**Kick-off memo: benchtop soldering robot with two work tables**

Small electronics shops solder connectors, wires and tall parts by hand after reflow, and the quality varies with the person. We want a benchtop soldering robot with two tables: one is reloaded while the other is soldered. Plan for 300 machines a year, at a middle price.

**Work**
- Each table takes a fixture of 170 × 130 mm, up to 10 kg. Customers' fixtures bolt to M4 threads on a 20 mm grid.
- Travel: 500 mm across, 300 mm front to back, 100 mm vertical. Joints lie up to 80 mm above the table.
- Speed: 500 mm/s horizontally, 100 mm/s vertically.
- The iron reaches the whole fixture from any side, so it turns through a full circle. Its lean is set by hand, up to 40°.
- The vertical axis can carry a 5 kg tool instead of the iron.
- Repeatability 0.1 mm. The tip presses with no more than 8 N, even if a board stands 4 mm high.
- It feeds 0.5 to 1.2 mm solder wire, reports missing or jammed wire, and cleans the tip unattended.

**Fits with**
- Our 200 W iron: barrel 17 mm, length 168 mm. Its temperature controller measures 106 × 200 × 193 mm and travels with the machine.
- The bought 24 V teach pendant, with a nine-pole serial plug.
- 230 V single phase, rated 550 W; shop air at 5 bar in 6 mm tube.

**Place and safety**
- With controller, cables and all motion, it fits a bench area 1000 × 800 mm under a shelf at 900 mm. Two people lift it: 75 kg at most.
- Indoors, two shifts a day, with flux fume and solder splashes.
- EN 60204-1 and ISO 13850 apply. A stop or power cut must not let the hot iron drop, and must switch off its heat.

Processes and suppliers are open.

The designer's answer:

**Two tables under one bridge**

The brief gives me two moving loads. A table with 10 kg on it comes to about 12 kg. A head with a 5 kg tool comes to about 13 kg: 6 for head and feeder, 2 for the vertical slide, 5 for the tool. I want 500 mm/s reached in about 0.1 s at the tables, so 5 m/s² and 12 × 5 = 60 N.

The first choice is what moves front to back. With fixed tables, the bridge would have to travel: beam 3.4 kg, rails 1.2, motor 0.7 and the loaded head 13, so over 18 kg before its legs. That needs 92 N at the same acceleration, and it carries a hot iron over the hands that reload. I fix the bridge at the rear and give each table its own Y axis. The axes are 260 mm apart and the tables 195 × 150 × 8 mm, which leaves 65 mm between them.

The base is low because the tables should be. A Y motor 76 mm long hangs under an 8 mm channel floor and clears the base floor by 7 mm. The table tops come out at 165 mm.

The columns, 28 × 96 mm, bolt to the outside of the base sides, and the beam stands between them. When the head accelerates at 3.5 m/s² it pushes sideways with 13 × 3.5 = 46 N. For two columns 421 mm long, I = 142,000 mm⁴ each, the sway is 0.014 mm if the beam joint is stiff and 0.06 mm if it hinges. Six screws and two dowels at each end of the beam put it nearer the first. It only sways while accelerating, before the tip lands.

**500 mm/s without servos**

A screw of 10 mm lead would have to turn at 3000 rpm, where a stepper has little torque left; servos would push the price up. A toothed belt on a 20-tooth pulley of 3 mm pitch moves 60 mm a turn, so 500 rpm is enough. The pitch radius is 60/2π = 9.55 mm:

- Y: 2.0 N m / 9.55 mm = 209 N holding. I count on 105 N running, against 60 N plus friction.
- X: 1.2 N m gives 126 N holding and about 70 N running, against 46 N plus friction.

Each long axis has two 15 mm profile rails with one long block each. Ten kilograms at a table's side edge gives 98 N × 97.5 / 55 = 174 N of roll, plus 59 N of weight: 233 N on one block whose static rating is some 9 kN. At the rear edge, 90 mm from the middle of the blocks, the same load tips them with 8.8 N m; one alone is rated for some 58 N m. Plain bushes would be cheaper, but they wear into play over two shifts a day.

Rail seat and shoulder are milled in one set-up, and the first rail is pressed against the shoulder. The belt runs between the rails. An aluminium grip with seven tooth grooves holds one run, so I can use endless belts. Slotted photo sensors and sheet flags give the zero, and rubber buffers stand 2 mm beyond the travel.

The X motor hides in the beam's rear cell. It is 56 mm long and the cell 54 mm deep, so the rear wall has an opening with a cover.

**A hot iron that must not fall**

A splined shaft in a rotating nut would lift and turn in one unit, but it is dear. I let the R drive ride on the Z slide instead, with a plain 16 mm shaft. Slide and 5 kg tool weigh 68 N; the Z motor gives 95 N running. A spring takes off a part of that, but no spring can balance both the light iron and a 5 kg tool. So the motor has a power-off brake: 2 N m / 9.55 mm = 209 N, three times the load.

R is geared 20 to 60 teeth: 3 × 0.4 = 1.2 N m holding, about 0.9 running. Five kilograms at 82 mm radius is 0.034 kg m²; reaching 180°/s in 0.2 s takes 0.53 N m. When X accelerates, the same tool twists the shaft with 5 × 3.5 × 0.082 = 1.4 N m, more than R can hold. With a tool that far off the shaft I limit X to 2 m/s², which makes 0.8 N m. Two 6201 bearings carry the shaft, preloaded by a wave spring of 110 N. Shaft and tool hang on that spring with about 54 N, so under their weight the shaft's shoulder stays seated; how stiff it is with a 5 kg tool off its axis is to be tested.

The tip stands 82 mm ahead of the shaft, and the tilt arc is centred on the tip, so tilting doesn't move the working point. Two screws lock the tilt and two others clamp the iron. The iron floats 5 mm on a miniature rail. Its weight, about 3.6 N, and a light spring of up to 2.4 N make 6 N at the tip.

**Wire, dross and wiring**

The feeder rides beside the head, because a long tube from the frame would add friction. A 24 mm knurled roller sits on a small stepper: 0.3 N m / 12 mm = 25 N running. The pressure roller bears with 19 N × 21/25 = 16 N, so the knurl has to bite; the real push needs a test. One switch feels the wire. Another feels a sprung plunger, which the tube pulls down when wire jams.

For cleaning, air blows across the tip into a box with a closed floor. The box lifts off while the nozzle stays aimed.

Mains keeps to the right rear corner or runs in sheathed cords. One contact of the stop button drops the relays for drivers and heater and closes the brake; the other cuts the step inputs. Head cables go up the left column and through a drag chain to one keyed plug.

**Making 300 a year**

Long pieces repeat along their length, so base sides, front, channels, columns, beam and strips are 6063 extrusions, as are the carriers of tables and head. Deck grooves, nut slots and ledges come with the section; sawing, drilling and a few milled seats and openings remain. A welded frame would need machining after welding. Precise short pieces are milled from 6061. Covers are laser-cut sheet, which needs no tools; the feeder's are stainless against flux. Motors, rails, belts, drivers, supply, controller and pendant are bought.

Assembly starts with floor and sides, then electrics, then both Y units, built on the bench and set on dowels. Left column, beam, right column and head follow. The decks slide in from the rear once the cables are laid; iron mount, cleaner and pendant come last. For service the decks need about half a metre behind the machine, so it must be pulled away from a wall.

**Against the brief**

The changes asked for below aren't in the model yet; all of them hold up its release.

- Fixture and grid: met, with 76 threads; four grid places are lost to the table's own screws.
- Travel: met, 500 × 300 × 100 mm, with the tip from 0 to 100 mm above the table. The vertical stops stand only 0.6 mm beyond each end, so the zero has to be set with care.
- Speed and both payloads: met by calculation, with X limited to about 3.5 m/s², and to 2 m/s² if a 5 kg tool has its centre 82 mm off the shaft.
- Reach from any side: missed in part. With the iron toward the front, the tip covers both fixtures, except for the outer 25 mm of the left one: lower than about 15 mm above the table, the tilt arc meets the cleaner's tall wall there, and the iron has to point left. Turned to the rear, it misses the front 60 mm of a table. Turned sideways, it misses up to 83 mm at an outer edge. This is the price of a tip beside the shaft. For this and the full circle, the iron mount must bring the tip under the shaft, and the cleaner must stand clear of the leaning iron and the tilt arc. How far an upright iron then raises the bridge has to be worked out; 115 mm are free under the shelf.
- Full circle: ±180°, but missed over the last 27 mm before the left column, where I limit R in the controller, since R has no hard stop. Lean: met, 48°; above 24° that limit reaches further in, and with still more lean the right column gets one too. Above about 30° the iron must turn away from the cleaner's tall wall.
- Tip force: 6 N over 5 mm by estimate; to be tested with the guide's friction.
- Repeatability: to be tested. The motors have no encoders, so a lost step shows only at the next homing.
- Wire of 0.5 to 1.2 mm: the needle's bore is 1.3 mm; feeding, alarms and cleaning are to be tested.
- Iron, controller, pendant and air: met, with a 17 mm clamp for the iron, a strap that carries the 106 × 200 × 193 mm controller, a nine-pole socket, and a union for 6 mm tube with a 7 bar valve behind it.
- Bench area: met, about 870 × 695 mm with the feeder at its right end and the cables. The pendant can't lie on the machine during a run; beside it, it brings the width to about 980 mm. Height: met, 775 mm, or about 785 mm with a solder spool of 80 mm.
- Mass: estimated at 65 kg; to be weighed.
- Power: to be measured. 350 W supply plus 200 W iron makes the 550 W rating; the supply's losses would come on top at full load, but the drives don't load it fully. Both Y, X and Z at full force and speed at once give 2 × 105 × 0.5 + 70 × 0.5 + 95 × 0.1 = 150 W, R and feeder 4 W. With some 20 W of heat for each of six motors, and 0.9 A × 24 V = 22 W for the motion board, that is 296 W, or 336 W from the mains at 88% efficiency. The iron makes it 536 W, too close to the rating while the losses are guesses.
- Drop and heat-off: met at a stop or power cut by brake and relays, but missed if the Z belt, its pulley or its grip fails, since the brake acts through them. The heater also hangs on one relay: if its contact welds, a stop leaves the iron hot, so a second relay must go in series. The balance spring must lift more than 68 N over the whole travel, so that the slide rises if belt, pulley or grip fails; which spring does that in the room beside the Z rail, and the motor's reserve downward, have to be worked out.
- Standards and the reloading hand: conformity with both standards is to be assessed. Protection of the hand is missed, since both tables are open beside it. They need a guard with a divider and an interlocked door before each table; how the head passes the divider, and what the guard takes of the bench area and of the 10 kg left to the mass limit, has to be worked out.
- Two shifts: to be tested. Cover strips and block wipers are the only seals.
- Price: not costed; nine extrusion dies, the bought parts and the hours have to be priced at 300 a year before release.

design.py (build123d, millimetres) builds the pieces and their assembly, and ends with product, the parts list, where each made piece names the folder of its shop programs. Part 1 of 5:

FILE: design.py
"""Benchtop twin-table soldering robot: axes X, Y1, Y2, Z and R, and a wire feeder."""

import math
from functools import cache

from build123d import *


CUT = Mode.SUBTRACT
UP, DOWN, FRONT, BACK, LEFT, RIGHT = (0, 0, 1), (0, 0, -1), (0, -1, 0), (0, 1, 0), (-1, 0, 0), (1, 0, 0)


def both(v):
    return (-v, v)


def span(middle, size):
    return (middle - size / 2, middle + size / 2)


def grid(us, vs):
    return [(u, v) for u in us for v in vs]


def row(first, pitch, count):
    return [first + k * pitch for k in range(count)]


def polar(radius, degrees):
    return (radius * math.cos(math.radians(degrees)), radius * math.sin(math.radians(degrees)))


# ---- Standard sizes
PITCH = {2: 0.4, 2.5: 0.45, 3: 0.5, 4: 0.7, 5: 0.8, 6: 1, 8: 1.25}
CORE = {2: 1.6, 2.5: 2.05, 3: 2.5, 4: 3.3, 5: 4.2, 6: 5, 8: 6.8}
CLEAR = {2: 2.4, 2.5: 2.9, 3: 3.4, 4: 4.5, 5: 5.5, 6: 6.6, 8: 9}
COUNTERBORE = {3: 6, 4: 8, 5: 10, 6: 11}
CAP_HEAD = {2: (3.8, 1.5), 3: (5.5, 2.5), 4: (7, 3), 5: (8.5, 4), 6: (10, 5), 8: (13, 6)}  # ISO 4762: head, key
KEY = {2.5: 1.5, 3: 2, 4: 2.5, 5: 3}  # ISO 7380 and ISO 10642
BEARINGS = {"624": (4, 6.9, 13, 5), "6201": (12, 18.4, 32, 10)}  # bore, inner ring, outside, width
LEAD_IN, DOWEL_PILOT, BUSH_HOLE, LOCK_T, WASHER_T = 0.4, 0.5, 8, 0.6, 0.8
CLINCH = (5.4, 7.9, 2)  # self-clinching nut M4: shank, body, height
TIGHT, SLIP, DOWEL_SUNK = -0.02, 0.03, 5.5  # a reamed hole against its dowel, and how deep a dowel of 4 x 10 is pressed in
NEMA23, NEMA23_BOLTS, NEMA23_PILOT = 56.4, grid(both(23.57), both(23.57)), 38.1
NEMA17, NEMA17_BOLTS, NEMA17_PILOT = 42, grid(both(15.5), both(15.5)), 22
RAIL_PITCH, BLOCK_H, BLOCK_L, BLOCK_BOLTS = 40, 16, 58.8, grid(both(12.5), both(12.5))  # MGN15H
MINI_RAIL_HOLES, MINI_BLOCK_H, MINI_BOLTS = both(10), 10, grid(both(7.5), both(8))  # MGN9H
SENSOR_HOLES, SENSOR_LEAD, SWITCH_HOLES, DSUB_HOLES = both(9.5), -4.6, both(3.25), both(12.5)
DSUB_CUT_OUT, DSUB_REAR, DSUB_FRONT, DSUB_PLUG = (20.5, 11.4), (19.3, 10.7), (16.4, 7.9), ((16.9, 8.3), (17.7, 9.1))  # IEC 60807, shell size E

# ---- Base
BASE_HALF, BASE_FRONT, BASE_LENGTH, DECK_TOP = 322, 54, 498, 127
BASE_MID, BASE_REAR = BASE_FRONT + BASE_LENGTH / 2, BASE_FRONT + BASE_LENGTH
FOOT_H, FLOOR_T = 12, 4
FLOOR_TOP = FOOT_H + FLOOR_T
SIDE_T, SIDE_SLOTS, SIDE_RIBS = 12, (28, 108), (40, 46, 52, 84, 90, 96)
LEDGE_T, FLOOR_LEDGE, BEARER_LEDGE, BEARER_Z = 8, 28, 34, 79
SIDE_PORTS = [(20, 20), (20, 75), (6, 121.5)]
SIDE_DOWEL_Z, BEARER_DOWEL_Y = 66, 9.5
FLOOR_SCREW_IN, FLOOR_SCREW_Y = 20, row(-210, 140, 4)
BEARER_W, BEARER_H, BEARER_HALF, BEARER_Y, BEARER_SCREW_IN = 30, 20, 304, both(138), 26
DECK_T, DECK_Z, DECK_GROOVE, DECK_LIP = 1.5, 123.25, (123, 125), 5
DECK_WIDE, DECK_NARROW, DECK_X, DECK_SCREW_Z, DECK_SCREW_X = 160, 129, 244.75, 114, both(40)
DECK_LEAD_IN, DECK_SILL = 3, 121.5
REAR_T, CAP_T = 3, 1.5
NOSE_LOW, NOSE_HIGH, NOSE_BACK, SLOPE_RUN, FRONT_WALL = 59, 106, 14, 35, 3
SLOPE = math.degrees(math.atan2(DECK_TOP - NOSE_HIGH, SLOPE_RUN))
FRONT_HALF = BASE_HALF - CAP_T
FRONT_PORTS = [(37, 123.5), (50.5, 102), (3.5, 101), (50.5, 42), (17.5, 19.5)]  # the two beside the slope leave room for a socket spanner
FRONT_SCREWS = grid((-250, -80, 80, 250), [38])
BUTTON_ROW = row(16, 49, 6)
RESET_X, STOP_X, LIT_X = BUTTON_ROW[3], BUTTON_ROW[4], (-126, BUTTON_ROW[2])
PLAIN_X = [x for x in BUTTON_ROW if x != STOP_X and x not in LIT_X]
KEY_X = [x for x in (*PLAIN_X, *LIT_X) if x != RESET_X]
BUTTON_D, STOP_D = 19, 22
ROCKER_X, ROCKER_HOLE, LOW_FACE_Z, PENDANT_SOCKET_X = (110, 199), (30, 22), 36, -203
ROCKER_RELIEF, ROCKER_WINDOW_Z, ROCKER_WINDOW_DEEP = 3.4, (26, 52), 8
FEET = grid(both(270), (90, 516))

# ---- Electrics on the floor and the rear panel
SUPPLY_AT, SUPPLY_HOLES = (0, BASE_MID), grid(both(25), both(75))
DRIVER_X, DRIVER_Y, DRIVER_HOLES = 205, row(208, 40, 6), [(-56, 8), (56, 8)]
DUCT_X, DUCT_W, DUCT_H, DUCT_L, DUCT_HOLES = both(105), 60, 50, 240, grid([0], both(90))
BOARD_AT, BOARD_SIZE, BOARD_T, BOARD_LIFT = (-228, BASE_MID - 5), (100, 240), 1.6, 10
BOARD_HOLES = grid((-44, 18), (-112, 0, 112))
# JST series of each plug. Plugs of one series and pin count have one pin-out, so no lead fits where it would do harm
BOARD_PLUGS = {"buttons": "PH", "stop": "XH", "pendant": "PH", "valve": "PH", "step y2": "XH", "step y1": "XH", "step x": "XH", "step z": "XH", "step r": "XH",
               "step feed": "XH", "y1 home": "PH", "y2 home": "PH", "x home": "PH", "z home": "PH", "r home": "PH", "wire out": "PH", "jam": "PH",
               "serial": "PH", "brake": "PH", "fan": "XH", "relay": "PH", "power": "VH"}
PLUG_PITCH = {"PH": 2, "XH": 2.5, "VH": 3.96}
PLUG_X, PLUG_Y = 36, dict(zip(BOARD_PLUGS, row(-100, 10, len(BOARD_PLUGS))))
RELAYS_AT, RELAY_HOLES, VALVE_AT, VALVE_HOLES = [(170, 505), (62, 495)], grid(both(30), [0]), (-30, 110), grid(both(9), [-12])
FUSES_AT, FUSE_HOLES, LIMITER_AT, LIMITER_HOLES = (-25, 495), grid(both(46), [0]), (62, 455), grid(both(17), [0])
TERMINALS_AT, TERMINAL_HOLES, EARTHS_AT = (246, 482), grid(both(35), [0]), grid(row(200, 16, 4), [446])
CORD_LANE_X, CORD_LANE_Y, CORD_SPACING = 280, 440, 14  # mains cords lie on the floor, along its right edge and behind the supply
SADDLES_AT = grid([CORD_LANE_X], (180, 290, 400)), grid((20, 150), [CORD_LANE_Y])
INLET_AT, INLET_HOLES, FAN_AT, FAN_HOLES = (250, 62), grid(both(20), [0]), (0, 66), grid(both(35.75), both(35.75))
AIR_AT, AIR_OUT_AT, SERIAL_AT, GLAND_AT, REAR_EARTH_AT = (-240, 88), (-200, 88), (-150, 88), (195, 78), (288, 98)
HARNESS_Y, HARNESS_Z, HARNESS_WINDOW, WINDOW_R = 507, 56, (32, 24), 6

# ---- Belt axes: v across, u along from the motor to the idler, h up from the rail seat
X_TRAVEL, Y_TRAVEL, Z_TRAVEL = 500, 300, 100
SEAT_T, RAIL_V, WALL_H, BOSS_V, BOSS_H, PORT = 8, 27.5, 30, 41, 22, (45, 26)
SHOULDER_V, SHOULDER_H, SEAT_FAR_V, SEAT_STOCK = 35, 2, -40.5, 0.5  # the milled seat, and the edge that the first rail is pressed against
MOTOR_PAST, IDLER_PAST, SENSOR_PAST, RAIL_PAST, RAIL_SPARE, LEAD_HOLE_PAST = 42, 56, 33, 54, 80, 17
OVERRUN, BUFFER_D, BUFFER_L, BUFFER_STUD, X_BUFFER_H, Y_BUFFER_H = 2, 20, 25, 6, 21, 26  # from the end of the travel to the rubber
STOP_BLOCK, STOP_BOLTS = (25, 12, 34), grid(both(7), [0])
PULLEY_TEETH, BELT_PITCH, BELT_W, BELT_BACK, BELT_H, PULLEY_D, FLANGE_D = 20, 3, 9, 1.25, 7, 18.34, 22
BELT_RATIO = 360 / (PULLEY_TEETH * BELT_PITCH)
CARRIAGE_W, CARRIAGE_L, CARRIAGE_T, BLOCK_U, GRIP_U, FLAG_U = 89, 90, 5, -15, 26, 15
CARRIAGE_TOP = BLOCK_H + CARRIAGE_T
CARRIER_BOLTS, NECK_HALF, CARRIER_FLANGE, CARRIER_SINK = grid(both(30), both(34)), 40, (31, 35), 6.5
GRIP_V, GRIP_L, GRIP_LOW, GRIP_BOLTS, GRIP_SET_SCREWS = (5.5, 19.5), 22, 2, grid([16], both(7.5)), grid(both(3), [BELT_H])
GRIP_SLOT, GRIP_SLOT_TOP, GRIP_TEETH, GRIP_TOOTH_D = (9.15, 12.65), 12, grid([8.8], row(-9, BELT_PITCH, 7)), 1.7
CLAMP_PLATE_T, BELT_SQUEEZE = 2, 0.12
CLAMP_PLATE_V = PULLEY_D / 2 + BELT_BACK - BELT_SQUEEZE
FLAG_T, FLAG_L, FLAG_W, FLAG_HOLES = 1, 45, 14, grid([10], (4, 12))
IDLER_PIN_D, IDLER_SLIDE_T, IDLER_BOLTS, IDLER_ADJUST, IDLER_HUB = 7, 8, grid([0], (-20, -30)), 6, (1, 13)
STRIP_H = 36

# ---- Tables
Y_X, Y_SEAT, Y_LENGTH, Y_HALF, Y_FOOT_HALF, Y_FOOT_BOLT = 130, 107, 494, 49.5, 64, 58
Y_POSE = (-57, -145)
STRIP_W, STRIP_T, STRIP_PORT, END_PLATE_T, END_PLATE_LOW = 117, 6, (55.5, 39), 2, 20.5
STRIP_RIB_V, STRIP_RIB_LOW, RIB_ROOM = (16, 20), 27, 3
SADDLE_V, SADDLE_L, SADDLE_LOW, TABLE_SEAT = (60, 72), 116, 22, 50
TABLE_W, TABLE_L, TABLE_T, TABLE_GRID = 195, 150, 8, grid(row(-90, 20, 10), row(-70, 20, 8))
TABLE_BOLTS, TABLE_DOWELS = grid(both(65), both(30)), [(66, 40), (-66, -40)]

# ---- Bridge
COLUMN_Y, COLUMN_W, COLUMN_D, COLUMN_TOP, COLUMN_INNER, COLUMN_OUTER = 495, 28, 96, 578, 8, 4
COLUMN_BOLT_Y, COLUMN_CAP_SCREWS = both(32), grid([4], both(36))
COLUMN_DOWELS, BEAM_DOWELS = grid(both(36), [SIDE_DOWEL_Z]), grid(both(33), [-SEAT_T / 2])
BEAM_H, BEAM_WALL = 98, 4
CARRIAGE_ROOM = 1.5  # from the X carriage to the extruded walls of its channel
BEAM_Z, BEAM_SEAT = COLUMN_TOP - BEAM_H / 2, COLUMN_Y - COLUMN_D / 2 + WALL_H
BEAM_BACK = WALL_H - COLUMN_D
BEAM_PORTS = grid(both(PORT[0]), (PORT[1], -9, -61.5))
X_STRIP_L, X_STRIP_W, X_STRIP_T, X_STRIP_BOLT, SPACER_T = 696, 78, 12, (342, 15), STRIP_H - WALL_H
X_COVER_SCREWS = grid(both(35), (-312, -205))
YOKE_V, YOKE_TOP, HEAD_BOLTS = (41, 54), 67, grid(both(47.5), both(35))
CHAIN_Y, CHAIN_START, CHAIN_BEND_X, CHAIN_R, CHAIN_H, CHAIN_LINK, CHAIN_LIFT = 502, -264, 90, 56, 22, 20, 2
CHAIN_SCREWS = grid(row(CHAIN_START + 6, 10, 2), [CHAIN_Y])
CHAIN_SLOT_X, COLUMN_WINDOW_Z = -300, 552
STRAP_Z, STRAP_H, STRAP_T, STRAP_GAP = 292, 60, 2, 6
STRAP_SCREWS, STRAP_BOLTS = grid(both(38), both(22)), grid(both(62), both(18))
STATION_W, STATION_L, STATION_H, STATION_FRONT, STATION_Z = 106, 200, 193, 390, 150

# ---- Head: from the middle of the head plate's front face, at the cover's lower edge
HEAD_X, HEAD_Z, PLATE_T = -154, 453, 8
HEAD_Y = BEAM_SEAT - YOKE_TOP - PLATE_T
COVER_W, COVER_H, COVER_T, COVER_R, COVER_FRONT, COVER_REAR, HOOD_REAR, HOOD_LOW = 120, 315, 1.5, 14, -89, 22, 71, 235
COVER_SCREW_Z, HEAD_HALF, HEAD_PLATE_Z = row(10, 78, 4), COVER_W / 2 - COVER_T, (3, 308)
EDGE_SCREWS, GUARD_LOW = grid(both(43), [PLATE_T / 2]), 259
SHAFT_X, SHAFT_Y, SHAFT_END, SHAFT_D = -23, -46, -153, 16
Z_BELT_X, Z_MOTOR_Z, Z_IDLER_Z = SHAFT_X + RAIL_V, 275, 47
Z_POSE, Z_BLOCK_Z, Z_RAIL_L, Z_GRIP_Z, Z_FLAG_Z, Z_SENSOR_Z = 20, 112, 158, 155, 118, 239
Z_RAIL_Z = Z_BLOCK_Z - Z_POSE + Z_TRAVEL / 2
Z_RAIL_HOLES, Z_BUFFERS = row(Z_RAIL_Z - 1.5 * RAIL_PITCH, RAIL_PITCH, 4), span(Z_RAIL_Z, 172)
Z_FLAG_X, SPRING_X, SPRING_Z, WIRE_HOLE, WIRE_HOLE_D = Z_BELT_X + RAIL_V, -49, (66, 297), (-35, 264), 16
BRAKE_D, BRAKE_L, HEAD_SOCKET_AT, HEAD_SOCKET_HOLES = 54, 35, (-28, 210), grid(both(25), [0])
SLIDE_X, SLIDE_Z, SLIDE_FACE = (-53, 47), (24, 170), -BLOCK_H - PLATE_T
HOUSING_W, HOUSING_H, HOUSING_LIP, SPACER_L, WAVE_SPRING_H = 44, 50, 3, 27.1, 3
STACK_TOP = HOUSING_LIP + 2 * BEARINGS["6201"][3] + SPACER_L  # 0.1 above the housing, so that the motor plate clamps the outer rings
HOUSING_BOLTS, RETAINER_BOLTS = grid(both(17), (8, 28)), grid(both(16.5), both(16.5))
R_PLATE_T, R_CENTRES, R_BELT_Z, R_PULLEY_H, R_TEETH, R_SENSOR_X = 4, 55.5, 59, 21, (20, 60), -16
R_TOP = R_BELT_Z + R_PULLEY_H
SHAFT_SHOULDER = SLIDE_Z[0] + HOUSING_LIP - SHAFT_END
SHAFT_L = SLIDE_Z[0] + R_TOP + CAP_T - SHAFT_END
SHAFT_FLAT_Y, SHAFT_PIN_Z, R_BEAM_ANGLE, R_FLAG_R, END_WASHER_T = -4.5, 9, 145.5, (11, 20.5), 1.2
CARRY_X, CARRY_W, CARRY_TOP, CARRY_T = 22, 40, COLUMN_TOP + CHAIN_LIFT + 2 * CHAIN_R - CHAIN_H - HEAD_Z, 2
CARRY_SCREWS = grid(span(CARRY_X, 22), [CARRY_TOP - 20])
ARM_Z, ARM_H, ARM_FOOT_X, ARM_LEG_X = 202, 40, 52, 76

# ---- Feeder: from the feed roller's axis, on the outer face of the feeder side
FEEDER_AT = (123, -68, 186)
FEEDER_T, FEEDER_FRONT, FEEDER_REAR, FEEDER_TOP, FEEDER_STEP, FEEDER_LOW, CHEEK_X, SKIN_T = 6, -29, 44, 57, (-8, -33), -68, -53, 1
FEEDER_EDGES = (-FEEDER_T / 2, CHEEK_X - FEEDER_T / 2)
FEEDER_WIDTH = (CHEEK_X - FEEDER_T, 0)
FEEDER_BOLT_Z, FEEDER_COVER_Z, FEEDER_SEAM, FEEDER_BOTTOM_Y = (-54, 46), (35, 20, -7), 28, 20
FEEDER_PLATE_X, FEEDER_PLATE_Z, FEEDER_WIRE_HOLES = (-62, 30), (-80, 127), [(12, -27), (5, 50)]
FEEDER_CORNERS = grid((FEEDER_PLATE_X[0] + 6, FEEDER_PLATE_X[1] - 6), (FEEDER_PLATE_Z[0] + 6, FEEDER_PLATE_Z[1] - 6))
FEED_LEAD, TIE_AT = (-38, 34), FEEDER_CORNERS[1]
ROLLER_D, WIRE_X, WIRE_Y = 24, 9, -12
OUTLET_WIRE_Y = WIRE_Y - 0.5  # the middle of a wire of 1.0 that lies on the roller
PINCH_Y, PIVOT, LEVER_X, LEVER_OPEN, ANCHOR_Y, ANCHOR_Z = WIRE_Y - 6.5, (-24.5, -25), (-31, -23), 7, -3.5, (-27.5, -61)
SPOOL_Y, SPOOL_Z, SPOOL_L = -8, (19, 41), 15
SWITCH_SEAT, WIRE_SWITCH, JAM_SWITCH = 6, (-18.2, 31), (-1.4, -22)
BAR_Y, BAR_Z, BAR_SCREWS, SPARE_SCREW = (-21.3, -13.3), (8, 52), grid([-17.3], (11, 49)), (-25, 14)
VENT_X, VENT_Z, VENT_W = row(-48, 5, 5), (-3.5, 0.5), 2
OUTLET_T, OUTLET_Y, OUTLET_Z, OUTLET_LEDGE, OUTLET_BOLTS = 15, (-17.5, 4.5), (FEEDER_STEP[1], -16.3), (-8, -18.5), grid((-4.8, 1.2), [-30])
PLUNGER_D, PLUNGER_FLANGE, PLUNGER_ENDS, JAM_SEAT = 5, (-14.5, -13), (-38, -10), -26
JAM_TRAVEL = round(PLUNGER_FLANGE[0] - OUTLET_Z[1], 1)
WIRING_FRONT, WIRING_COVER_SCREWS = 12, grid([5], (-48, -60))
SPINDLE_AT, SPINDLE_D, SPINDLE_L, COLLAR_L, COLLAR_UP = (-9, 106), 16, 88, 13, 4.5
KEEPER_SEAT, KEEPER_WASHER_T = 7.3, 1.2

# ---- Iron mount: from the lower end of the shaft
R_POSE, TIP_Y, TIP_Z = 3, -82, -115
CLAMP_W, CLAMP_H, CLAMP_REAR, CLAMP_LEG, CLAMP_LOW, CLAMP_LUG, CLAMP_SCREW, SLIT = 28, 18, 20, (-34, -24), -48, 8, (14, 9), 1.5
FLOAT_Z, FLOAT_TRAVEL, FLOAT_FRONT, FLOAT_PIN_Y, FLOAT_SPRING = -21, 5, -58, -49, (-1, 14)
ARC_R, ARC_W, ARC_T, ARC_ENDS, TILT_RANGE = 95.5, 25, 6, (-13, 60), 48
ARC_HOLE_R, ARC_SPARE_HOLES, IRON_BOLT_X = span(ARC_R, 15), (40, 52), 13
IRON_BOLT_Z = math.sqrt(ARC_R**2 - IRON_BOLT_X**2)
IRON_BOLT_ANGLE = math.degrees(math.asin(IRON_BOLT_X / ARC_R))
IRON_D, IRON_L, HOLDER_W, HOLDER_H, HOLDER_T, IRON_CAP_T, IRON_CLAMP_Z = 17, 168, 37, 13, 5, 12, 107
HOLDER_BACK = FLOAT_FRONT - ARC_T - TIP_Y
NEEDLE_ARM_Z, NEEDLE_ARM_T, ROD_X, ROD_D, ROD_L, ROD_TOP = 66, 9, 38, 4, 64, 102
SWIVEL_FACE, SWIVEL_BACK, LINK_L, LINK_T = 7, 6, 17, 4
NEEDLE_ANGLE, NEEDLE_REACH = 31, 60

# ---- Tip cleaner and pendant
CLEANER_PLATE_X, CLEANER_PLATE_Y, CLEANER_PLATE_T, CLEANER_SLOT_Y, CLEANER_SCREW_IN = (0, 114), (235, 380), 8, (286, 334), 6
BOX_AT, BOX_W, BOX_L, BOX_H, BOX_LOW, BOX_HOOD, BOX_T = (-267.5, 250), 49, 128, 87, 53, 43, 1.5
BOX_SCREWS, BOX_AIR, BOX_SWIVEL, BOX_PLUG, BOX_VENTS = grid([8], (25, 68)), (-12, 14), (-2, 42), (77, 52), grid(both(7.5), [54])
BOX_SEAM, BOX_SKIRT, BOX_FRONT, BOX_FRONT_H, STAND_PLAY = 25.5, 4, 4, 46, 0.4
BOX_FLOOR = BOX_SEAM + BOX_SKIRT
NOZZLE_FOOT, NOZZLE_FOOT_SCREWS = 13, grid((4, 16), [-8.5])  # the foot is long enough for the brake's die
NOZZLE_ROD_TOP, NOZZLE_SWIVEL_Z, NOZZLE_LINK_DIP, NOZZLE_DIP = 81, 73, 30, 8
PENDANT_AT = (133, 246)


# ---- Features
def on(face, level, spots):
    """Places on the face that looks along face, at that level; a spot is the other two coordinates."""
    k = "XYZ".index(face[1])
    normal = [0, 0, 0]
    normal[k] = 1 if face[0] == "+" else -1
    return [Plane((*s[:k], level, *s[k:]), x_dir=(0, 1, 0) if k == 0 else (1, 0, 0), z_dir=normal).location for s in spots]


def moved(spots, du, dv):
    return [(u + du, v + dv) for u, v in spots]


def mirrored(half):
    return [*half, *((-u, *rest) for u, *rest in reversed(half) if u)]


def rect(u, v, radius=0, mode=Mode.ADD):
    with Locations((sum(u) / 2, sum(v) / 2)):
        size = abs(u[1] - u[0]), abs(v[1] - v[0])
        RectangleRounded(*size, radius, mode=mode) if radius else Rectangle(*size, mode=mode)


def circles(spots, d, mode=Mode.ADD):
    with Locations(*spots):
        Circle(d / 2, mode=mode)


def slot(a, b, width, mode=Mode.ADD):
    with Locations(((a[0] + b[0]) / 2, (a[1] + b[1]) / 2)):
        SlotCenterToCenter(math.dist(a, b), width, rotation=math.degrees(math.atan2(b[1] - a[1], b[0] - a[0])), mode=mode)


def outline(corners, mode=Mode.ADD):
    """A closed outline; a corner with a third number is rounded by it."""
    face = Face(Wire.make_polygon([c[:2] for c in corners]))
    for c in corners:
        if len(c) > 2:
            face = face.fillet_2d(c[2], [face.vertices().sort_by_distance(c[:2])[0]])
    add(face, mode=mode)


def band(radii, angles, mode=Mode.ADD):
    """A part of a ring about the origin."""
    arcs = [Edge.make_three_point_arc(polar(r, angles[0]), polar(r, sum(angles) / 2), polar(r, angles[1])) for r in radii]
    add(Face(Wire([*arcs, *(Edge.make_line(polar(radii[0], a), polar(radii[1], a)) for a in angles)])), mode=mode)


def folded(line, t, radius=None):
    """The section of a bent sheet, from the corners of its middle line."""
    with BuildLine() as middle:
        FilletPolyline(*line, radius=(radius or t) + t / 2)
    trace(middle.edges(), line_width=t)


def along_y(y):
    """The XZ plane from which a sketch is extruded toward -y."""
    return Plane.XZ.offset(-y)


def block(x, y, z, mode=Mode.ADD):
    with Locations((min(x), min(y), min(z))):
        Box(*(abs(s[1] - s[0]) for s in (x, y, z)), align=(Align.MIN,) * 3, mode=mode)


def turned(profile, places=(Location(),), mode=Mode.ADD):
    """Revolves (diameter, z) corners about z, at each place."""
    face = Face(Wire.make_polygon([(d / 2, 0, z) for d, z in profile]))
    with Locations(*places):
        add(Solid.revolve(face, 360, Axis.Z), mode=mode)


def rod(d, z, places=(Location(),), mode=Mode.ADD):
    turned([(0, z[0]), (d, z[0]), (d, z[1]), (0, z[1])], places, mode)


def drill(places, d, depth):
    rod(d, (-depth, 0), places, CUT)


def ream(places, d, depth):
    turned([(0, 0), (d + 2 * LEAD_IN, 0), (d, -LEAD_IN), (d, -depth), (0, -depth)], places, CUT)


def dowel_hole(places, d, depth):
    """Reamed and blind: the drilled hole runs on under it."""
    pilot, end = round(d - 0.2, 1), depth + DOWEL_PILOT
    turned([(0, 0), (d + 2 * LEAD_IN, 0), (d, -LEAD_IN), (d, -depth), (pilot, -depth), (pilot, -end), (0, -end - 0.3 * pilot)], places, CUT)


def tap(places, m, depth):
    """A blind thread: its core hole runs three pitches on, and ends in the drill's point."""
    core, end = CORE[m], depth + 3 * PITCH[m]
    turned([(0, 0), (m, 0), (m, -depth), (core, -depth), (core, -end), (0, -end - 0.3 * core)], places, CUT)


def tap_through(places, m, depth):
    drill(places, m, depth)


def clearance(places, m, depth):
    drill(places, CLEAR[m], depth)


def counterbore(places, m, depth, sunk):
    turned([(0, 0), (COUNTERBORE[m], 0), (COUNTERBORE[m], -sunk), (CLEAR[m], -sunk), (CLEAR[m], -depth), (0, -depth)], places, CUT)


def countersink(places, m, depth):
    turned([(0, 0), (2.24 * m, 0), (CLEAR[m], (CLEAR[m] - 2.24 * m) / 2), (CLEAR[m], -depth), (0, -depth)], places, CUT)


def hexagon(flats, z, mode=Mode.ADD):
    with BuildSketch(Plane.XY.offset(z[0])) as sketch:
        RegularPolygon(flats / 2, 6, major_radius=False)
    extrude(sketch.sketch, z[1] - z[0], mode=mode)


def on_slope(xs):
    return [Pos(x, SLOPE_RUN / 2, (NOSE_HIGH + DECK_TOP) / 2) * Rot(SLOPE, 0, 0) for x in xs]


def d_shell(at, size, mode=Mode.ADD):
    """The outline of a D-sub shell, with sides of 10 degrees."""
    top, h = size[0] / 2 + 0.4, size[1]
    outline([(at[0] + u, at[1] + v, 2) for u, v in mirrored([(top - h * math.tan(math.radians(10)), -h / 2), (top, h / 2)])], mode)


def harness_window(at, grow=0, mode=Mode.ADD):
    rect(*(span(middle, size + 2 * grow) for middle, size in zip(at, HARNESS_WINDOW)), WINDOW_R + grow, mode)


def rail_holes(travel):
    return row(10 - travel / 2 - RAIL_PAST, RAIL_PITCH, (travel + RAIL_SPARE) // RAIL_PITCH + 1)


def idler_slots(at, turn=1):
    """The slots in which an idler is drawn back to tension its belt."""
    slot(*[(at[0], u) for u in span(at[1], IDLER_ADJUST)], IDLER_PIN_D + 1)
    first, last = (at[1] + turn * u for _, u in IDLER_BOLTS)
    slot((at[0], first + turn * IDLER_ADJUST / 2), (at[0], last - turn * IDLER_ADJUST / 2), CLEAR[4])


def seat_floor(inner):
    """From wall to wall: one milled face carries both rails."""
    return [(inner, SHOULDER_H), (SHOULDER_V, SHOULDER_H), (SHOULDER_V, 0), (SEAT_FAR_V, 0), (SEAT_FAR_V, SEAT_STOCK), (-inner, SEAT_STOCK)]


def round_seat(wall):
    """A channel's outline from the corners of its right wall."""
    return [*wall, *seat_floor(wall[-1][0]), *((-v, h) for v, h in reversed(wall))]


def axis_seat(travel):
    """The holes of a belt axis in the floor of its channel."""
    end = travel / 2
    tap_through(on("+Z", 0, grid(both(RAIL_V), rail_holes(travel))), 3, SEAT_T)
    tap_through(on("+Z", 0, moved(NEMA23_BOLTS, 0, -end - MOTOR_PAST)), 4, SEAT_T)
    tap_through(on("+Z", 0, [(v - RAIL_V, end + SENSOR_PAST) for v in SENSOR_HOLES]), 3, SEAT_T)
    drill(on("+Z", 0, [(0, -end - MOTOR_PAST)]), NEMA23_PILOT + 0.1, SEAT_T)
    drill(on("+Z", 0, [(SENSOR_LEAD - RAIL_V, end + SENSOR_PAST + LEAD_HOLE_PAST)]), BUSH_HOLE, SEAT_T)
    with BuildSketch() as slots:
        idler_slots((0, end + IDLER_PAST))
    extrude(slots.sketch, -SEAT_T, mode=CUT)


# ---- Base
def side_section(hand):
    """x runs inward from the outer face."""
    with BuildSketch() as section:
        rect((0, SIDE_T), (FOOT_H, DECK_TOP))
        rect((SIDE_T, FLOOR_LEDGE), (FLOOR_TOP, FLOOR_TOP + LEDGE_T))
        rect((SIDE_T, BEARER_LEDGE), (BEARER_Z - LEDGE_T, BEARER_Z))
        rect((SIDE_T, SIDE_T + DECK_LIP), (DECK_GROOVE[0] - 2, DECK_TOP))
        rect((SIDE_T, SIDE_T + DECK_LIP), DECK_GROOVE, mode=CUT)
        for z in SIDE_SLOTS:  # T-slots for M8 slot nuts, size 8
            rect((0, 2.5), span(z, 8.2), mode=CUT)
            rect((2.5, 9), span(z, 16.5), 1, mode=CUT)
        for z in SIDE_RIBS:
            rect((0, 1), span(z, 3), mode=CUT)
        rect((0, 1), span(sum(SIDE_SLOTS) / 2, 20), mode=CUT)
        for z in ((41, SIDE_DOWEL_Z - 6), (SIDE_DOWEL_Z + 6, 95)):
            rect((4, 9), z, 1, mode=CUT)
        if hand < 0:
            mirror(about=Plane.YZ, mode=Mode.REPLACE)
    return section.sketch


def base_side(hand):
    with BuildPart() as side:
        extrude(Plane.XZ * side_section(hand), BASE_LENGTH / 2, both=True)
        tap_through(on("-Z", FLOOR_TOP, grid([hand * FLOOR_SCREW_IN], FLOOR_SCREW_Y)), 5, LEDGE_T)
        tap_through(on("+Z", BEARER_Z, grid([hand * BEARER_SCREW_IN], BEARER_Y)), 5, LEDGE_T)
        ream(on("+Z", BEARER_Z, grid([hand * BEARER_SCREW_IN], [y + BEARER_DOWEL_Y for y in BEARER_Y])), 4 + SLIP, LEDGE_T)
        ream(on("-X" if hand > 0 else "+X", hand, moved(COLUMN_DOWELS, COLUMN_Y - BASE_MID, 0)), 6 + TIGHT, SIDE_T - 1)
        tap(on("+Y", BASE_LENGTH / 2, [(hand * x, z) for x, z in SIDE_PORTS]), 4, 10)
        if hand > 0:
            tap_through(on("+Z", DECK_TOP, [(CLEANER_SCREW_IN, y - BASE_MID) for y in CLEANER_SLOT_Y]), 4, 12)
            with BuildSketch(Plane.YZ):
                harness_window((HARNESS_Y - BASE_MID, HARNESS_Z))
            extrude(amount=SIDE_T, mode=CUT)
    return side.part


def make_left_side():
    return base_side(1)


def make_right_side():
    return base_side(-1)


FRONT_OUTLINE = [(BASE_FRONT, DECK_TOP), (SLOPE_RUN, DECK_TOP), (0, NOSE_HIGH), (0, NOSE_LOW), (NOSE_BACK, NOSE_LOW), (NOSE_BACK, FLOOR_TOP), (BASE_FRONT, FLOOR_TOP)]


def front_section():
    """Its bosses and lips stand clear of a socket spanner, 34 across, on the stop button's nut."""
    def under_slope(y):
        return (y, NOSE_HIGH + y * math.tan(math.radians(SLOPE)) - FRONT_WALL / math.cos(math.radians(SLOPE)))

    rear, low = BASE_FRONT - FRONT_WALL, NOSE_BACK + FRONT_WALL
    with BuildSketch() as section:
        outline(FRONT_OUTLINE)
        outline([(BASE_FRONT, 46), (47, 46), (47, 38), (rear, 38), (rear, 22), (21, 22), (21, 24), (low, 24), (low, NOSE_LOW + FRONT_WALL),
                 (FRONT_WALL, NOSE_LOW + FRONT_WALL), (FRONT_WALL, 97), (7, 97), (7, 100), under_slope(3.8), under_slope(34), (35.7, 120), (41, 120), (41, DECK_TOP - FRONT_WALL),
                 (rear, DECK_TOP - FRONT_WALL), (rear, 106), (47, 106), (47, 101.5), (49, 98), (BASE_FRONT, 98)], CUT)
    return section.sketch


def make_front_panel():
    with BuildPart() as panel:
        extrude(Plane.YZ * front_section(), FRONT_HALF, both=True)
        drill(on_slope([*PLAIN_X, *LIT_X]), BUTTON_D + 0.25, FRONT_WALL + 0.01)
        drill(on_slope([STOP_X]), STOP_D + 0.25, FRONT_WALL + 0.01)
        with BuildSketch(along_y(NOSE_BACK + FRONT_WALL)):
            for x in ROCKER_X:
                rect(span(x, ROCKER_HOLE[0]), span(LOW_FACE_Z, ROCKER_HOLE[1]))
                circles(moved(grid(*(both(size / 2 - 1.1) for size in ROCKER_HOLE)), x, LOW_FACE_Z), ROCKER_RELIEF)  # under the bezel, for the body's corners
            d_shell((PENDANT_SOCKET_X, LOW_FACE_Z), DSUB_CUT_OUT)
        extrude(amount=FRONT_WALL, mode=CUT)
        with BuildSketch(along_y(BASE_FRONT)):  # the rockers' receptacles and cords pass the rear wall here
            for x in ROCKER_X:
                rect(span(x, ROCKER_HOLE[0]), ROCKER_WINDOW_Z, 5.5)
        extrude(amount=ROCKER_WINDOW_DEEP, mode=CUT)
        tap_through(on("-Y", NOSE_BACK, [(PENDANT_SOCKET_X + x, LOW_FACE_Z) for x in DSUB_HOLES]), 3, FRONT_WALL)
        tap_through(on("-Z", FLOOR_TOP, FRONT_SCREWS), 5, 6)
        tap(on("+X", FRONT_HALF, FRONT_PORTS) + on("-X", -FRONT_HALF, FRONT_PORTS), 3, 8)
    return panel.part


def make_front_cap():
    with BuildPart() as cap:
        with BuildSketch(Plane.YZ):
            outline(FRONT_OUTLINE)
            circles(FRONT_PORTS, CLEAR[3], CUT)
        extrude(amount=CAP_T / 2, both=True)
    return cap.part


SIDE_SCREWS = grid(both(BASE_HALF - FLOOR_SCREW_IN), [BASE_MID + y for y in FLOOR_SCREW_Y])
DRIVER_SCREWS = [s for y in DRIVER_Y for s in moved(DRIVER_HOLES, DRIVER_X, y)]
UNIT_SCREWS = [s for holes, at in (*((RELAY_HOLES, at) for at in RELAYS_AT), (FUSE_HOLES, FUSES_AT), (LIMITER_HOLES, LIMITER_AT), (TERMINAL_HOLES, TERMINALS_AT)) for s in moved(holes, *at)]
DUCT_SCREWS = [s for x in DUCT_X for s in moved(DUCT_HOLES, x, BASE_MID)]


def make_floor():
    with BuildPart() as floor:
        with BuildSketch():
            rect(both(BASE_HALF - SIDE_T - 0.5), (28, BASE_REAR), 3)
            circles(SIDE_SCREWS + FRONT_SCREWS, CLEAR[5], CUT)
            circles(moved(SUPPLY_HOLES, *SUPPLY_AT), CLEAR[4], CUT)
            for x in row(20, 12, 6):  # cooling air comes in here
                slot((x, 75), (x, 135), 5, CUT)
        extrude(amount=FLOOR_T)
        tap_through(on("+Z", FLOOR_T, FEET), 8, FLOOR_T)
        tap_through(on("+Z", FLOOR_T, DRIVER_SCREWS + DUCT_SCREWS + UNIT_SCREWS + EARTHS_AT), 4, FLOOR_T)
        tap_through(on("+Z", FLOOR_T, moved(BOARD_HOLES, *BOARD_AT) + moved(VALVE_HOLES, *VALVE_AT) + SADDLES_AT[0] + SADDLES_AT[1]), 3, FLOOR_T)
    return floor.part


REAR_SCREWS = [(hand * (BASE_HALF - x), z) for hand in both(1) for x, z in SIDE_PORTS]
DECK_PLACES = [(-DECK_X, DECK_NARROW), (0, DECK_WIDE), (DECK_X, DECK_NARROW)]
DECK_SCREWS = [(x + dx, DECK_SCREW_Z) for x, _ in DECK_PLACES for dx in DECK_SCREW_X]


def make_rear_panel():
    with BuildPart() as panel:
        with BuildSketch(along_y(REAR_T)):
            rect(both(BASE_HALF), (FOOT_H, DECK_TOP), 1)
            circles(REAR_SCREWS + moved(FAN_HOLES, *FAN_AT) + [REAR_EARTH_AT], CLEAR[4], CUT)
            for x, width in DECK_PLACES:  # the decks slide out over it
                rect(span(x, width + 2), (DECK_SILL, DECK_TOP), mode=CUT)
            circles([AIR_OUT_AT], 8.2, CUT)
            circles([AIR_AT, GLAND_AT], 12.2, CUT)
            rect(span(INLET_AT[0], 29), span(INLET_AT[1], 33), 2, CUT)
            d_shell(SERIAL_AT, DSUB_CUT_OUT, CUT)
            for dz in row(-32, 8, 9):
                slot(*[(x, FAN_AT[1] + dz) for x in span(FAN_AT[0], 2 * round(math.sqrt(36**2 - dz**2)))], 4, CUT)
        extrude(amount=REAR_T)
        tap_through(on("+Y", REAR_T, DECK_SCREWS + moved(INLET_HOLES, *INLET_AT) + [(SERIAL_AT[0] + x, SERIAL_AT[1]) for x in DSUB_HOLES]), 3, REAR_T)
    return panel.part


def deck(width):
    """The service cover: it slides in the grooves of its neighbours, over the rear panel, and two screws hold its flange there."""
    front, rear, half = 0.3 - BASE_LENGTH / 2, BASE_LENGTH / 2 + REAR_T + DECK_T, width / 2
    with BuildPart() as panel:
        with BuildSketch(Plane.YZ):
            folded([(front, DECK_T / 2), (rear - DECK_T / 2, DECK_T / 2), (rear - DECK_T / 2, -15)], DECK_T)
        extrude(amount=half, both=True)
        chamfer(panel.edges().filter_by(Axis.Z).group_by(Axis.Y)[0], DECK_LEAD_IN)
        for hand in both(1):
            block((hand * (half - 8), hand * width), (rear - 4, rear), (-15, DECK_T), CUT)
        clearance(on("+Y", rear, grid(DECK_SCREW_X, [DECK_SCREW_Z - DECK_Z])), 3, DECK_T)
    return panel.part


def make_side_deck():
    return deck(DECK_NARROW)


def make_middle_deck():
    return deck(DECK_WIDE)


BEARER_DOWELS = grid(both(BASE_HALF - BEARER_SCREW_IN), [BEARER_DOWEL_Y])


def make_bearer():
    """Its dowels keep both Y channels parallel, and square to the bridge."""
    with BuildPart() as bearer:
        block(both(BEARER_HALF), span(0, BEARER_W), (0, BEARER_H))
        clearance(on("+Z", BEARER_H, grid(both(BASE_HALF - BEARER_SCREW_IN), [0])), 5, BEARER_H)
        tap(on("+Z", BEARER_H, [(x + v, 0) for x in both(Y_X) for v in both(Y_FOOT_BOLT)]), 5, 10)
        dowel_hole(on("+Z", BEARER_H, grid(both(Y_X), [0])) + on("-Z", 0, BEARER_DOWELS), 4 + TIGHT, 6)
    return bearer.part


# ---- Belt axes
def channel_section():
    low, high = (z - Y_SEAT for z in DECK_GROOVE)
    lip, inner = Y_HALF + 4, Y_HALF - BEAM_WALL
    with BuildSketch() as section:
        outline(round_seat([(Y_FOOT_HALF, -SEAT_T), (Y_FOOT_HALF, 0), (Y_HALF, 0), (Y_HALF, low - 2), (lip, low - 2), (lip, low), (Y_HALF, low), (Y_HALF, high), (lip, high),
                          (lip, high + 2), (Y_HALF, high + 2), (Y_HALF, WALL_H), (BOSS_V, WALL_H), (BOSS_V, BOSS_H), (inner, BOSS_H)]))
    return section.sketch


STOP_BLOCK_U = Y_TRAVEL / 2 + OVERRUN + SADDLE_L / 2 + BUFFER_L + STOP_BLOCK[1] / 2
STOP_SCREWS = [s for u in both(STOP_BLOCK_U) for s in moved(STOP_BOLTS, 0, u)]


def make_y_channel():
    with BuildPart() as channel:
        extrude(Plane.XZ * channel_section(), Y_LENGTH / 2, both=True)
        axis_seat(Y_TRAVEL)
        clearance(on("+Z", 0, grid(both(Y_FOOT_BOLT), BEARER_Y) + STOP_SCREWS), 5, SEAT_T)
        ream(on("-Z", -SEAT_T, grid([0], BEARER_Y)), 4 + SLIP, SEAT_T)
        ports = grid(both(PORT[0]), [PORT[1]])
        tap(on("+Y", Y_LENGTH / 2, ports) + on("-Y", -Y_LENGTH / 2, ports), 4, 10)
    return channel.part


def make_stop_block():
    width, thick, height = STOP_BLOCK
    with BuildPart() as stop:
        block(span(0, width), span(0, thick), (0, height))
        tap(on("-Z", 0, STOP_BOLTS), 5, 13)
        tap_through(on("-Y", -thick / 2, [(0, Y_BUFFER_H)]), 6, thick)
    return stop.part


def y_strip_section():
    """With its two ribs, a hand of 50 N bends it 0.3, and it stays clear of the carrier."""
    top, edge, (near, far) = STRIP_H + STRIP_T, STRIP_W / 2, STRIP_RIB_V
    with BuildSketch() as section:
        outline(mirrored([(edge, top), (edge, STRIP_H), (edge - 6, STRIP_H), (edge - 6, top - 3), (far, top - 3), (far, STRIP_RIB_LOW), (near, STRIP_RIB_LOW), (near, top - 3)]))
    return section.sketch


def make_y_strip():
    with BuildPart() as strip:
        extrude(Plane.XZ * y_strip_section(), Y_LENGTH / 2, both=True)
        ports = grid(both(STRIP_PORT[0]), [STRIP_PORT[1]])
        tap(on("+Y", Y_LENGTH / 2, ports) + on("-Y", -Y_LENGTH / 2, ports), 2.5, 7)
    return strip.part


def make_y_end_plate():
    with BuildPart() as plate:
        with BuildSketch(Plane.XZ):
            rect(span(0, STRIP_W), (END_PLATE_LOW, STRIP_H + STRIP_T), 1)
            circles(grid(both(PORT[0]), [PORT[1]]), CLEAR[4], CUT)
            circles(grid(both(STRIP_PORT[0]), [STRIP_PORT[1]]), CLEAR[2.5], CUT)
        extrude(amount=END_PLATE_T / 2, both=True)
    return plate.part


BLOCK_SCREWS = [s for v in both(RAIL_V) for s in moved(BLOCK_BOLTS, v, BLOCK_U)]


def make_carriage_plate():
    with BuildPart() as plate:
        with BuildSketch():
            RectangleRounded(CARRIAGE_W, CARRIAGE_L, 3)
        extrude(amount=CARRIAGE_T)
        countersink(on("+Z", CARRIAGE_T, BLOCK_SCREWS + moved(GRIP_BOLTS, 0, GRIP_U)), 3, CARRIAGE_T)
        tap_through(on("+Z", CARRIAGE_T, CARRIER_BOLTS), 4, CARRIAGE_T)
        tap_through(on("+Z", CARRIAGE_T, moved(FLAG_HOLES, -RAIL_V, FLAG_U)), 3, CARRIAGE_T)
    return plate.part


def make_belt_grip():
    """One run of the endless belt lies in the slot; two set screws and the clamp plate press seven teeth into the grooves."""
    with BuildPart() as grip:
        block(GRIP_V, span(0, GRIP_L), (GRIP_LOW, BLOCK_H))
        tap(on("+Z", BLOCK_H, GRIP_BOLTS), 3, 7)
        drill(on("-Z", GRIP_LOW, GRIP_TEETH), GRIP_TOOTH_D, GRIP_SLOT_TOP - GRIP_LOW)
        block(GRIP_SLOT, span(0, GRIP_L), (GRIP_LOW, GRIP_SLOT_TOP), CUT)
        tap_through(on("+X", GRIP_V[1], GRIP_SET_SCREWS), 3, GRIP_V[1] - GRIP_SLOT[1])
    return grip.part


def make_clamp_plate():
    with BuildPart() as plate:
        with BuildSketch(Plane.YZ.offset(CLAMP_PLATE_V)):
            rect(span(0, GRIP_L), span(BELT_H, BELT_W + 0.5), 1)
        extrude(amount=CLAMP_PLATE_T)
    return plate.part


def make_home_flag():
    """It fills the sensor for the last 27 of the travel, so that the controller knows when the head is near the left column."""
    with BuildPart() as flag:
        with BuildSketch(along_y(FLAG_L)):
            folded([(FLAG_W, -FLAG_T / 2), (0, -FLAG_T / 2), (0, -5.4)], FLAG_T)
        extrude(amount=FLAG_L)
        clearance(on("+Z", 0, FLAG_HOLES), 3, FLAG_T)
    return flag.part


CLIP_H = IDLER_HUB[1] + 0.1


def make_idler_pin():
    shank, low = IDLER_PIN_D + 0.03, -SEAT_T - IDLER_SLIDE_T
    with BuildPart() as pin:
        turned([(0, low), (shank - 0.8, low), (shank, low + 0.4), (shank, IDLER_HUB[0]), (4.98, IDLER_HUB[0]), (4.98, CLIP_H), (4, CLIP_H), (4, CLIP_H + 0.75),
                (4.98, CLIP_H + 0.75), (4.98, 14.9), (4.4, 15.2), (0, 15.2)])
    return pin.part


def make_idler_slide():
    with BuildPart() as slide:
        with BuildSketch():
            rect(both(8), (-37, 8), 3)
        extrude(amount=-IDLER_SLIDE_T)
        ream(on("+Z", 0, [(0, 0)]), IDLER_PIN_D, IDLER_SLIDE_T)
        tap_through(on("+Z", 0, IDLER_BOLTS), 4, IDLER_SLIDE_T)
    return slide.part


def make_table_carrier():
    (inner, outer), (under, over) = SADDLE_V, CARRIER_FLANGE
    with BuildPart() as carrier:
        with BuildSketch(Plane.XZ):
            outline(mirrored([(NECK_HALF, CARRIAGE_TOP), (NECK_HALF, under), (inner, under), (inner, SADDLE_LOW), (outer, SADDLE_LOW), (outer, TABLE_SEAT), (inner, TABLE_SEAT), (inner, over)]))
            for hand in both(1):  # the strip's ribs pass here
                rect((hand * (STRIP_RIB_V[0] - RIB_ROOM), hand * (STRIP_RIB_V[1] + RIB_ROOM)), (STRIP_RIB_LOW - RIB_ROOM, over), mode=CUT)
        extrude(amount=SADDLE_L / 2, both=True)
        counterbore(on("+Z", over, CARRIER_BOLTS), 4, over - CARRIAGE_TOP, CARRIER_SINK)
        tap(on("+Z", TABLE_SEAT, TABLE_BOLTS), 4, 10)
        dowel_hole(on("+Z", TABLE_SEAT, TABLE_DOWELS), 4 + TIGHT, 6)
    return carrier.part


def make_table():
    fixing = [s for s in TABLE_GRID if min(math.dist(s, b) for b in TABLE_BOLTS) > 8]  # the four holes that would cut the counterbores are left out
    with BuildPart() as table:
        with BuildSketch():
            RectangleRounded(TABLE_W, TABLE_L, 3)
        extrude(amount=TABLE_T)
        tap_through(on("+Z", TABLE_T, fixing), 4, TABLE_T)
        counterbore(on("+Z", TABLE_T, TABLE_BOLTS), 4, TABLE_T, 4.4)
        ream(on("-Z", 0, TABLE_DOWELS), 4 + SLIP, TABLE_T)
    return table.part


# ---- Bridge
def column_section(hand):
    """x runs outward from the face that lies on the base side."""
    with BuildSketch() as section:
        outline([(0, -COLUMN_D / 2), (COLUMN_W, -COLUMN_D / 2, 2), (COLUMN_W, COLUMN_D / 2, 2), (0, COLUMN_D / 2)])
        for y in ((-40, -13), (-5, 40)):
            rect((COLUMN_INNER, COLUMN_W - COLUMN_OUTER), y, 1, CUT)
        for y in both(21):
            rect((COLUMN_W - 0.6, COLUMN_W), span(y, 2), mode=CUT)
            rect((0, 0.6), span(y, 2), mode=CUT)
        if hand < 0:
            mirror(about=Plane.YZ, mode=Mode.REPLACE)
    return section.sketch


COLUMN_BOLTS = grid(COLUMN_BOLT_Y, SIDE_SLOTS)
BEAM_SCREWS, COLUMN_TOP_DOWELS, X_BUFFER_AT = ([(BEAM_SEAT - h - COLUMN_Y, BEAM_Z + v) for v, h in spots] for spots in (BEAM_PORTS, BEAM_DOWELS, [(RAIL_V, X_BUFFER_H)]))
# The second dowel of each pair sits in a slot that points at the first, and only stops turning
DOWEL_SLOTS = [(moved(grid(both(0.5), [0]), *COLUMN_DOWELS[1]), 6, COLUMN_INNER), (moved(grid([0], both(0.5)), *COLUMN_TOP_DOWELS[1]), 4, 5)]

def column(hand):
    outer, inner = ("+X", "-X")[::hand]
    with BuildPart() as post:
        extrude(Plane.XY.offset(FOOT_H) * column_section(hand), COLUMN_TOP - FOOT_H, dir=(0, 0, 1))
        drill(on(outer, hand * COLUMN_W, COLUMN_BOLTS), 14, COLUMN_OUTER + 1)
        clearance(on(inner, 0, COLUMN_BOLTS), 8, COLUMN_INNER)
        clearance(on(outer, hand * COLUMN_W, BEAM_SCREWS), 4, COLUMN_W)
        ream(on(inner, 0, COLUMN_DOWELS[:1]), 6 + SLIP, COLUMN_INNER)
        dowel_hole(on(inner, 0, COLUMN_TOP_DOWELS[:1]), 4 + SLIP, 5)
        for ends, d, depth in DOWEL_SLOTS:
            with BuildSketch(Plane.YZ):
                slot(*ends, d + SLIP)
            extrude(amount=hand * depth, mode=CUT)
        tap(on(inner, 0, X_BUFFER_AT), 6, BUFFER_STUD + 1.5)
        tap_through(on("-Y", -COLUMN_D / 2, grid([hand * (X_STRIP_BOLT[0] - BASE_HALF)], span(BEAM_Z, 2 * X_STRIP_BOLT[1]))), 4, 8)
        tap(on("+Z", COLUMN_TOP, [(hand * x, y) for x, y in COLUMN_CAP_SCREWS]), 3, 7.5)
        if hand < 0:
            tap_through(on(inner, 0, moved(STRAP_SCREWS, 0, STRAP_Z)), 4, COLUMN_INNER + 1)
            with BuildSketch(Plane.YZ):
                for z in (HARNESS_Z, COLUMN_WINDOW_Z):
                    harness_window((HARNESS_Y - COLUMN_Y, z))
            extrude(amount=-COLUMN_INNER, mode=CUT)
    return post.part


def make_left_column():
    return column(-1)


def make_right_column():
    return column(1)


def make_column_cap():
    with BuildPart() as cap:
        with BuildSketch():
            outline([(0, -COLUMN_D / 2), (COLUMN_W, -COLUMN_D / 2, 2), (COLUMN_W, COLUMN_D / 2, 2), (0, COLUMN_D / 2)])
            circles(COLUMN_CAP_SCREWS, CLEAR[3], CUT)
        extrude(amount=CAP_T)
    return cap.part


def beam_section():
    half, inner, rear = BEAM_H / 2, BEAM_H / 2 - BEAM_WALL, BEAM_BACK + BEAM_WALL
    with BuildSketch() as section:
        outline(round_seat([(half, BEAM_BACK), (half, WALL_H), (BOSS_V, WALL_H), (BOSS_V, BOSS_H), (CARRIAGE_W / 2 + CARRIAGE_ROOM, BOSS_H)]))
        outline(mirrored([(BOSS_V, rear), (BOSS_V, rear + 5), (inner, rear + 5), (inner, -13), (BOSS_V, -13), (BOSS_V, -SEAT_T)]), CUT)
    return section.sketch


def make_beam():
    with BuildPart() as beam:
        extrude(Plane.XZ * beam_section(), BASE_HALF, both=True)
        axis_seat(X_TRAVEL)
        tap(on("+Y", BASE_HALF, BEAM_PORTS) + on("-Y", -BASE_HALF, BEAM_PORTS), 4, 13.5)
        dowel_hole(on("+Y", BASE_HALF, BEAM_DOWELS) + on("-Y", -BASE_HALF, BEAM_DOWELS), 4 + TIGHT, 6)
        with BuildSketch(Plane.XY.offset(BEAM_BACK)):  # the motor goes in here
            rect(both(30), (-BASE_HALF - 10, 30 - X_TRAVEL / 2 - MOTOR_PAST), 4)
        extrude(amount=BEAM_WALL, mode=CUT)
        tap_through(on("-Z", BEAM_BACK, X_COVER_SCREWS), 3, BEAM_WALL)
        with BuildSketch(Plane.YZ.offset(BEAM_H / 2)):
            rect(span(-CHAIN_SLOT_X, HARNESS_WINDOW[1]), span(BEAM_SEAT - HARNESS_Y, HARNESS_WINDOW[0]), WINDOW_R)
        extrude(amount=-BEAM_WALL, mode=CUT)
        tap_through(on("+X", BEAM_H / 2, [(-x, BEAM_SEAT - y) for x, y in CHAIN_SCREWS]), 4, BEAM_WALL)
    return beam.part


def make_x_motor_cover():
    """Closes the opening through which the X motor goes in; its ear stands above the beam."""
    with BuildPart() as cover:
        with BuildSketch():
            outline([(-42, -BASE_HALF, 2), (42, -BASE_HALF, 2), (42, -257, 2), (55, -257, 2), (55, -195, 2), (-42, -195, 2)])
            circles(X_COVER_SCREWS, CLEAR[3], CUT)
        extrude(amount=-CAP_T)
    return cover.part


def x_strip_section():
    edge, rib = X_STRIP_W / 2, X_STRIP_BOLT[1]
    with BuildSketch() as section:
        outline([(-edge, 0), (edge, 0), (edge, 4, 2), (21, X_STRIP_T, 30), (-21, X_STRIP_T, 30), (-edge, 4, 2)])
        rect(both(rib - 4), (-2, X_STRIP_T - 3.5), 1.5, CUT)
        for hand in both(1):
            outline([(hand * (rib + 4), 0), (hand * (edge - 4), 0), (hand * (edge - 4), 2), (hand * (rib + 4), X_STRIP_T - 3.5, 1)], CUT)
    return section.sketch


X_STRIP_SCREWS = grid(both(X_STRIP_BOLT[1]), both(X_STRIP_BOLT[0]))


def make_x_strip():
    with BuildPart() as strip:
        extrude(Plane.XZ * x_strip_section(), X_STRIP_L / 2, both=True)
        clearance(on("+Z", X_STRIP_T, X_STRIP_SCREWS), 4, X_STRIP_T)
    return strip.part


def make_strip_spacer():
    with BuildPart() as spacer:
        block(both(35), both(6), (0, SPACER_T))
        clearance(on("+Z", SPACER_T, grid(both(X_STRIP_BOLT[1]), [0])), 4, SPACER_T)
    return spacer.part


def make_head_carrier():
    (inner, outer), (under, over) = YOKE_V, CARRIER_FLANGE
    with BuildPart() as carrier:
        with BuildSketch(Plane.XZ):
            outline(mirrored([(NECK_HALF, CARRIAGE_TOP), (NECK_HALF, under), (outer, under), (outer, YOKE_TOP), (inner, YOKE_TOP), (inner, over)]))
        extrude(amount=CARRIAGE_L / 2, both=True)
        counterbore(on("+Z", over, CARRIER_BOLTS), 4, over - CARRIAGE_TOP, CARRIER_SINK)
        tap(on("+Z", YOKE_TOP, HEAD_BOLTS), 4, 10)
    return carrier.part


def make_station_strap():
    """Hangs the temperature controller on the left column."""
    half, out = COLUMN_D / 2 + 0.3 + STRAP_T / 2, STRAP_T / 2 - COLUMN_W - STRAP_GAP
    with BuildPart() as strap:
        with BuildSketch():
            folded([(out, -70), (out, -half - 1), (STRAP_T / 2, -half - 1), (STRAP_T / 2, half + 1), (out, half + 1), (out, 70)], STRAP_T, 1.2)
        extrude(amount=STRAP_H / 2, both=True)
        clearance(on("+X", STRAP_T, STRAP_SCREWS) + on("+X", out + STRAP_T / 2, STRAP_BOLTS), 4, STRAP_T)
    return strap.part


# ---- Head
HEAD_SCREWS = [(-u, BEAM_Z - HEAD_Z + v) for v, u in HEAD_BOLTS]
ARM_SCREWS = grid([ARM_FOOT_X], span(ARM_Z, 20))


def make_head_plate():
    with BuildPart() as plate:
        with BuildSketch(along_y(PLATE_T)):
            outline(mirrored([(HEAD_HALF, HEAD_PLATE_Z[0]), (HEAD_HALF, GUARD_LOW), (HEAD_HALF - 1, HEAD_PLATE_Z[1])]))  # narrower where the lid keeps the cover stiff
            circles([(Z_BELT_X, Z_MOTOR_Z)], NEMA23_PILOT + 0.1, CUT)
            circles([WIRE_HOLE], WIRE_HOLE_D, CUT)
        extrude(amount=PLATE_T)
        with BuildSketch(along_y(PLATE_T)):
            idler_slots((Z_BELT_X, Z_IDLER_Z), -1)
        extrude(amount=PLATE_T, mode=CUT)
        counterbore(on("-Y", 0, HEAD_SCREWS), 4, PLATE_T, 4.4)
        tap_through(on("-Y", 0, grid([SHAFT_X], Z_RAIL_HOLES) + [(Z_FLAG_X + x, Z_SENSOR_Z) for x in SENSOR_HOLES] + moved(HEAD_SOCKET_HOLES, *HEAD_SOCKET_AT)), 3, PLATE_T)
        tap_through(on("-Y", 0, moved(NEMA23_BOLTS, Z_BELT_X, Z_MOTOR_Z) + [(SPRING_X, SPRING_Z[1])] + CARRY_SCREWS + ARM_SCREWS), 4, PLATE_T)
        tap_through(on("-Y", 0, grid([SHAFT_X], Z_BUFFERS)), 6, PLATE_T)
        edge = grid([PLATE_T / 2], COVER_SCREW_Z)
        tap(on("+X", HEAD_HALF, edge) + on("-X", -HEAD_HALF, edge) + on("-Z", HEAD_PLATE_Z[0], EDGE_SCREWS) + on("+Z", HEAD_PLATE_Z[1], EDGE_SCREWS), 3, 7.5)
    return plate.part


Z_GRIP_SCREWS = [(Z_BELT_X - v, Z_GRIP_Z - u) for v, u in GRIP_BOLTS]
R_SENSOR_AT = (SHAFT_X + R_SENSOR_X, SLIDE_Z[0] + R_TOP + CAP_T / 2)
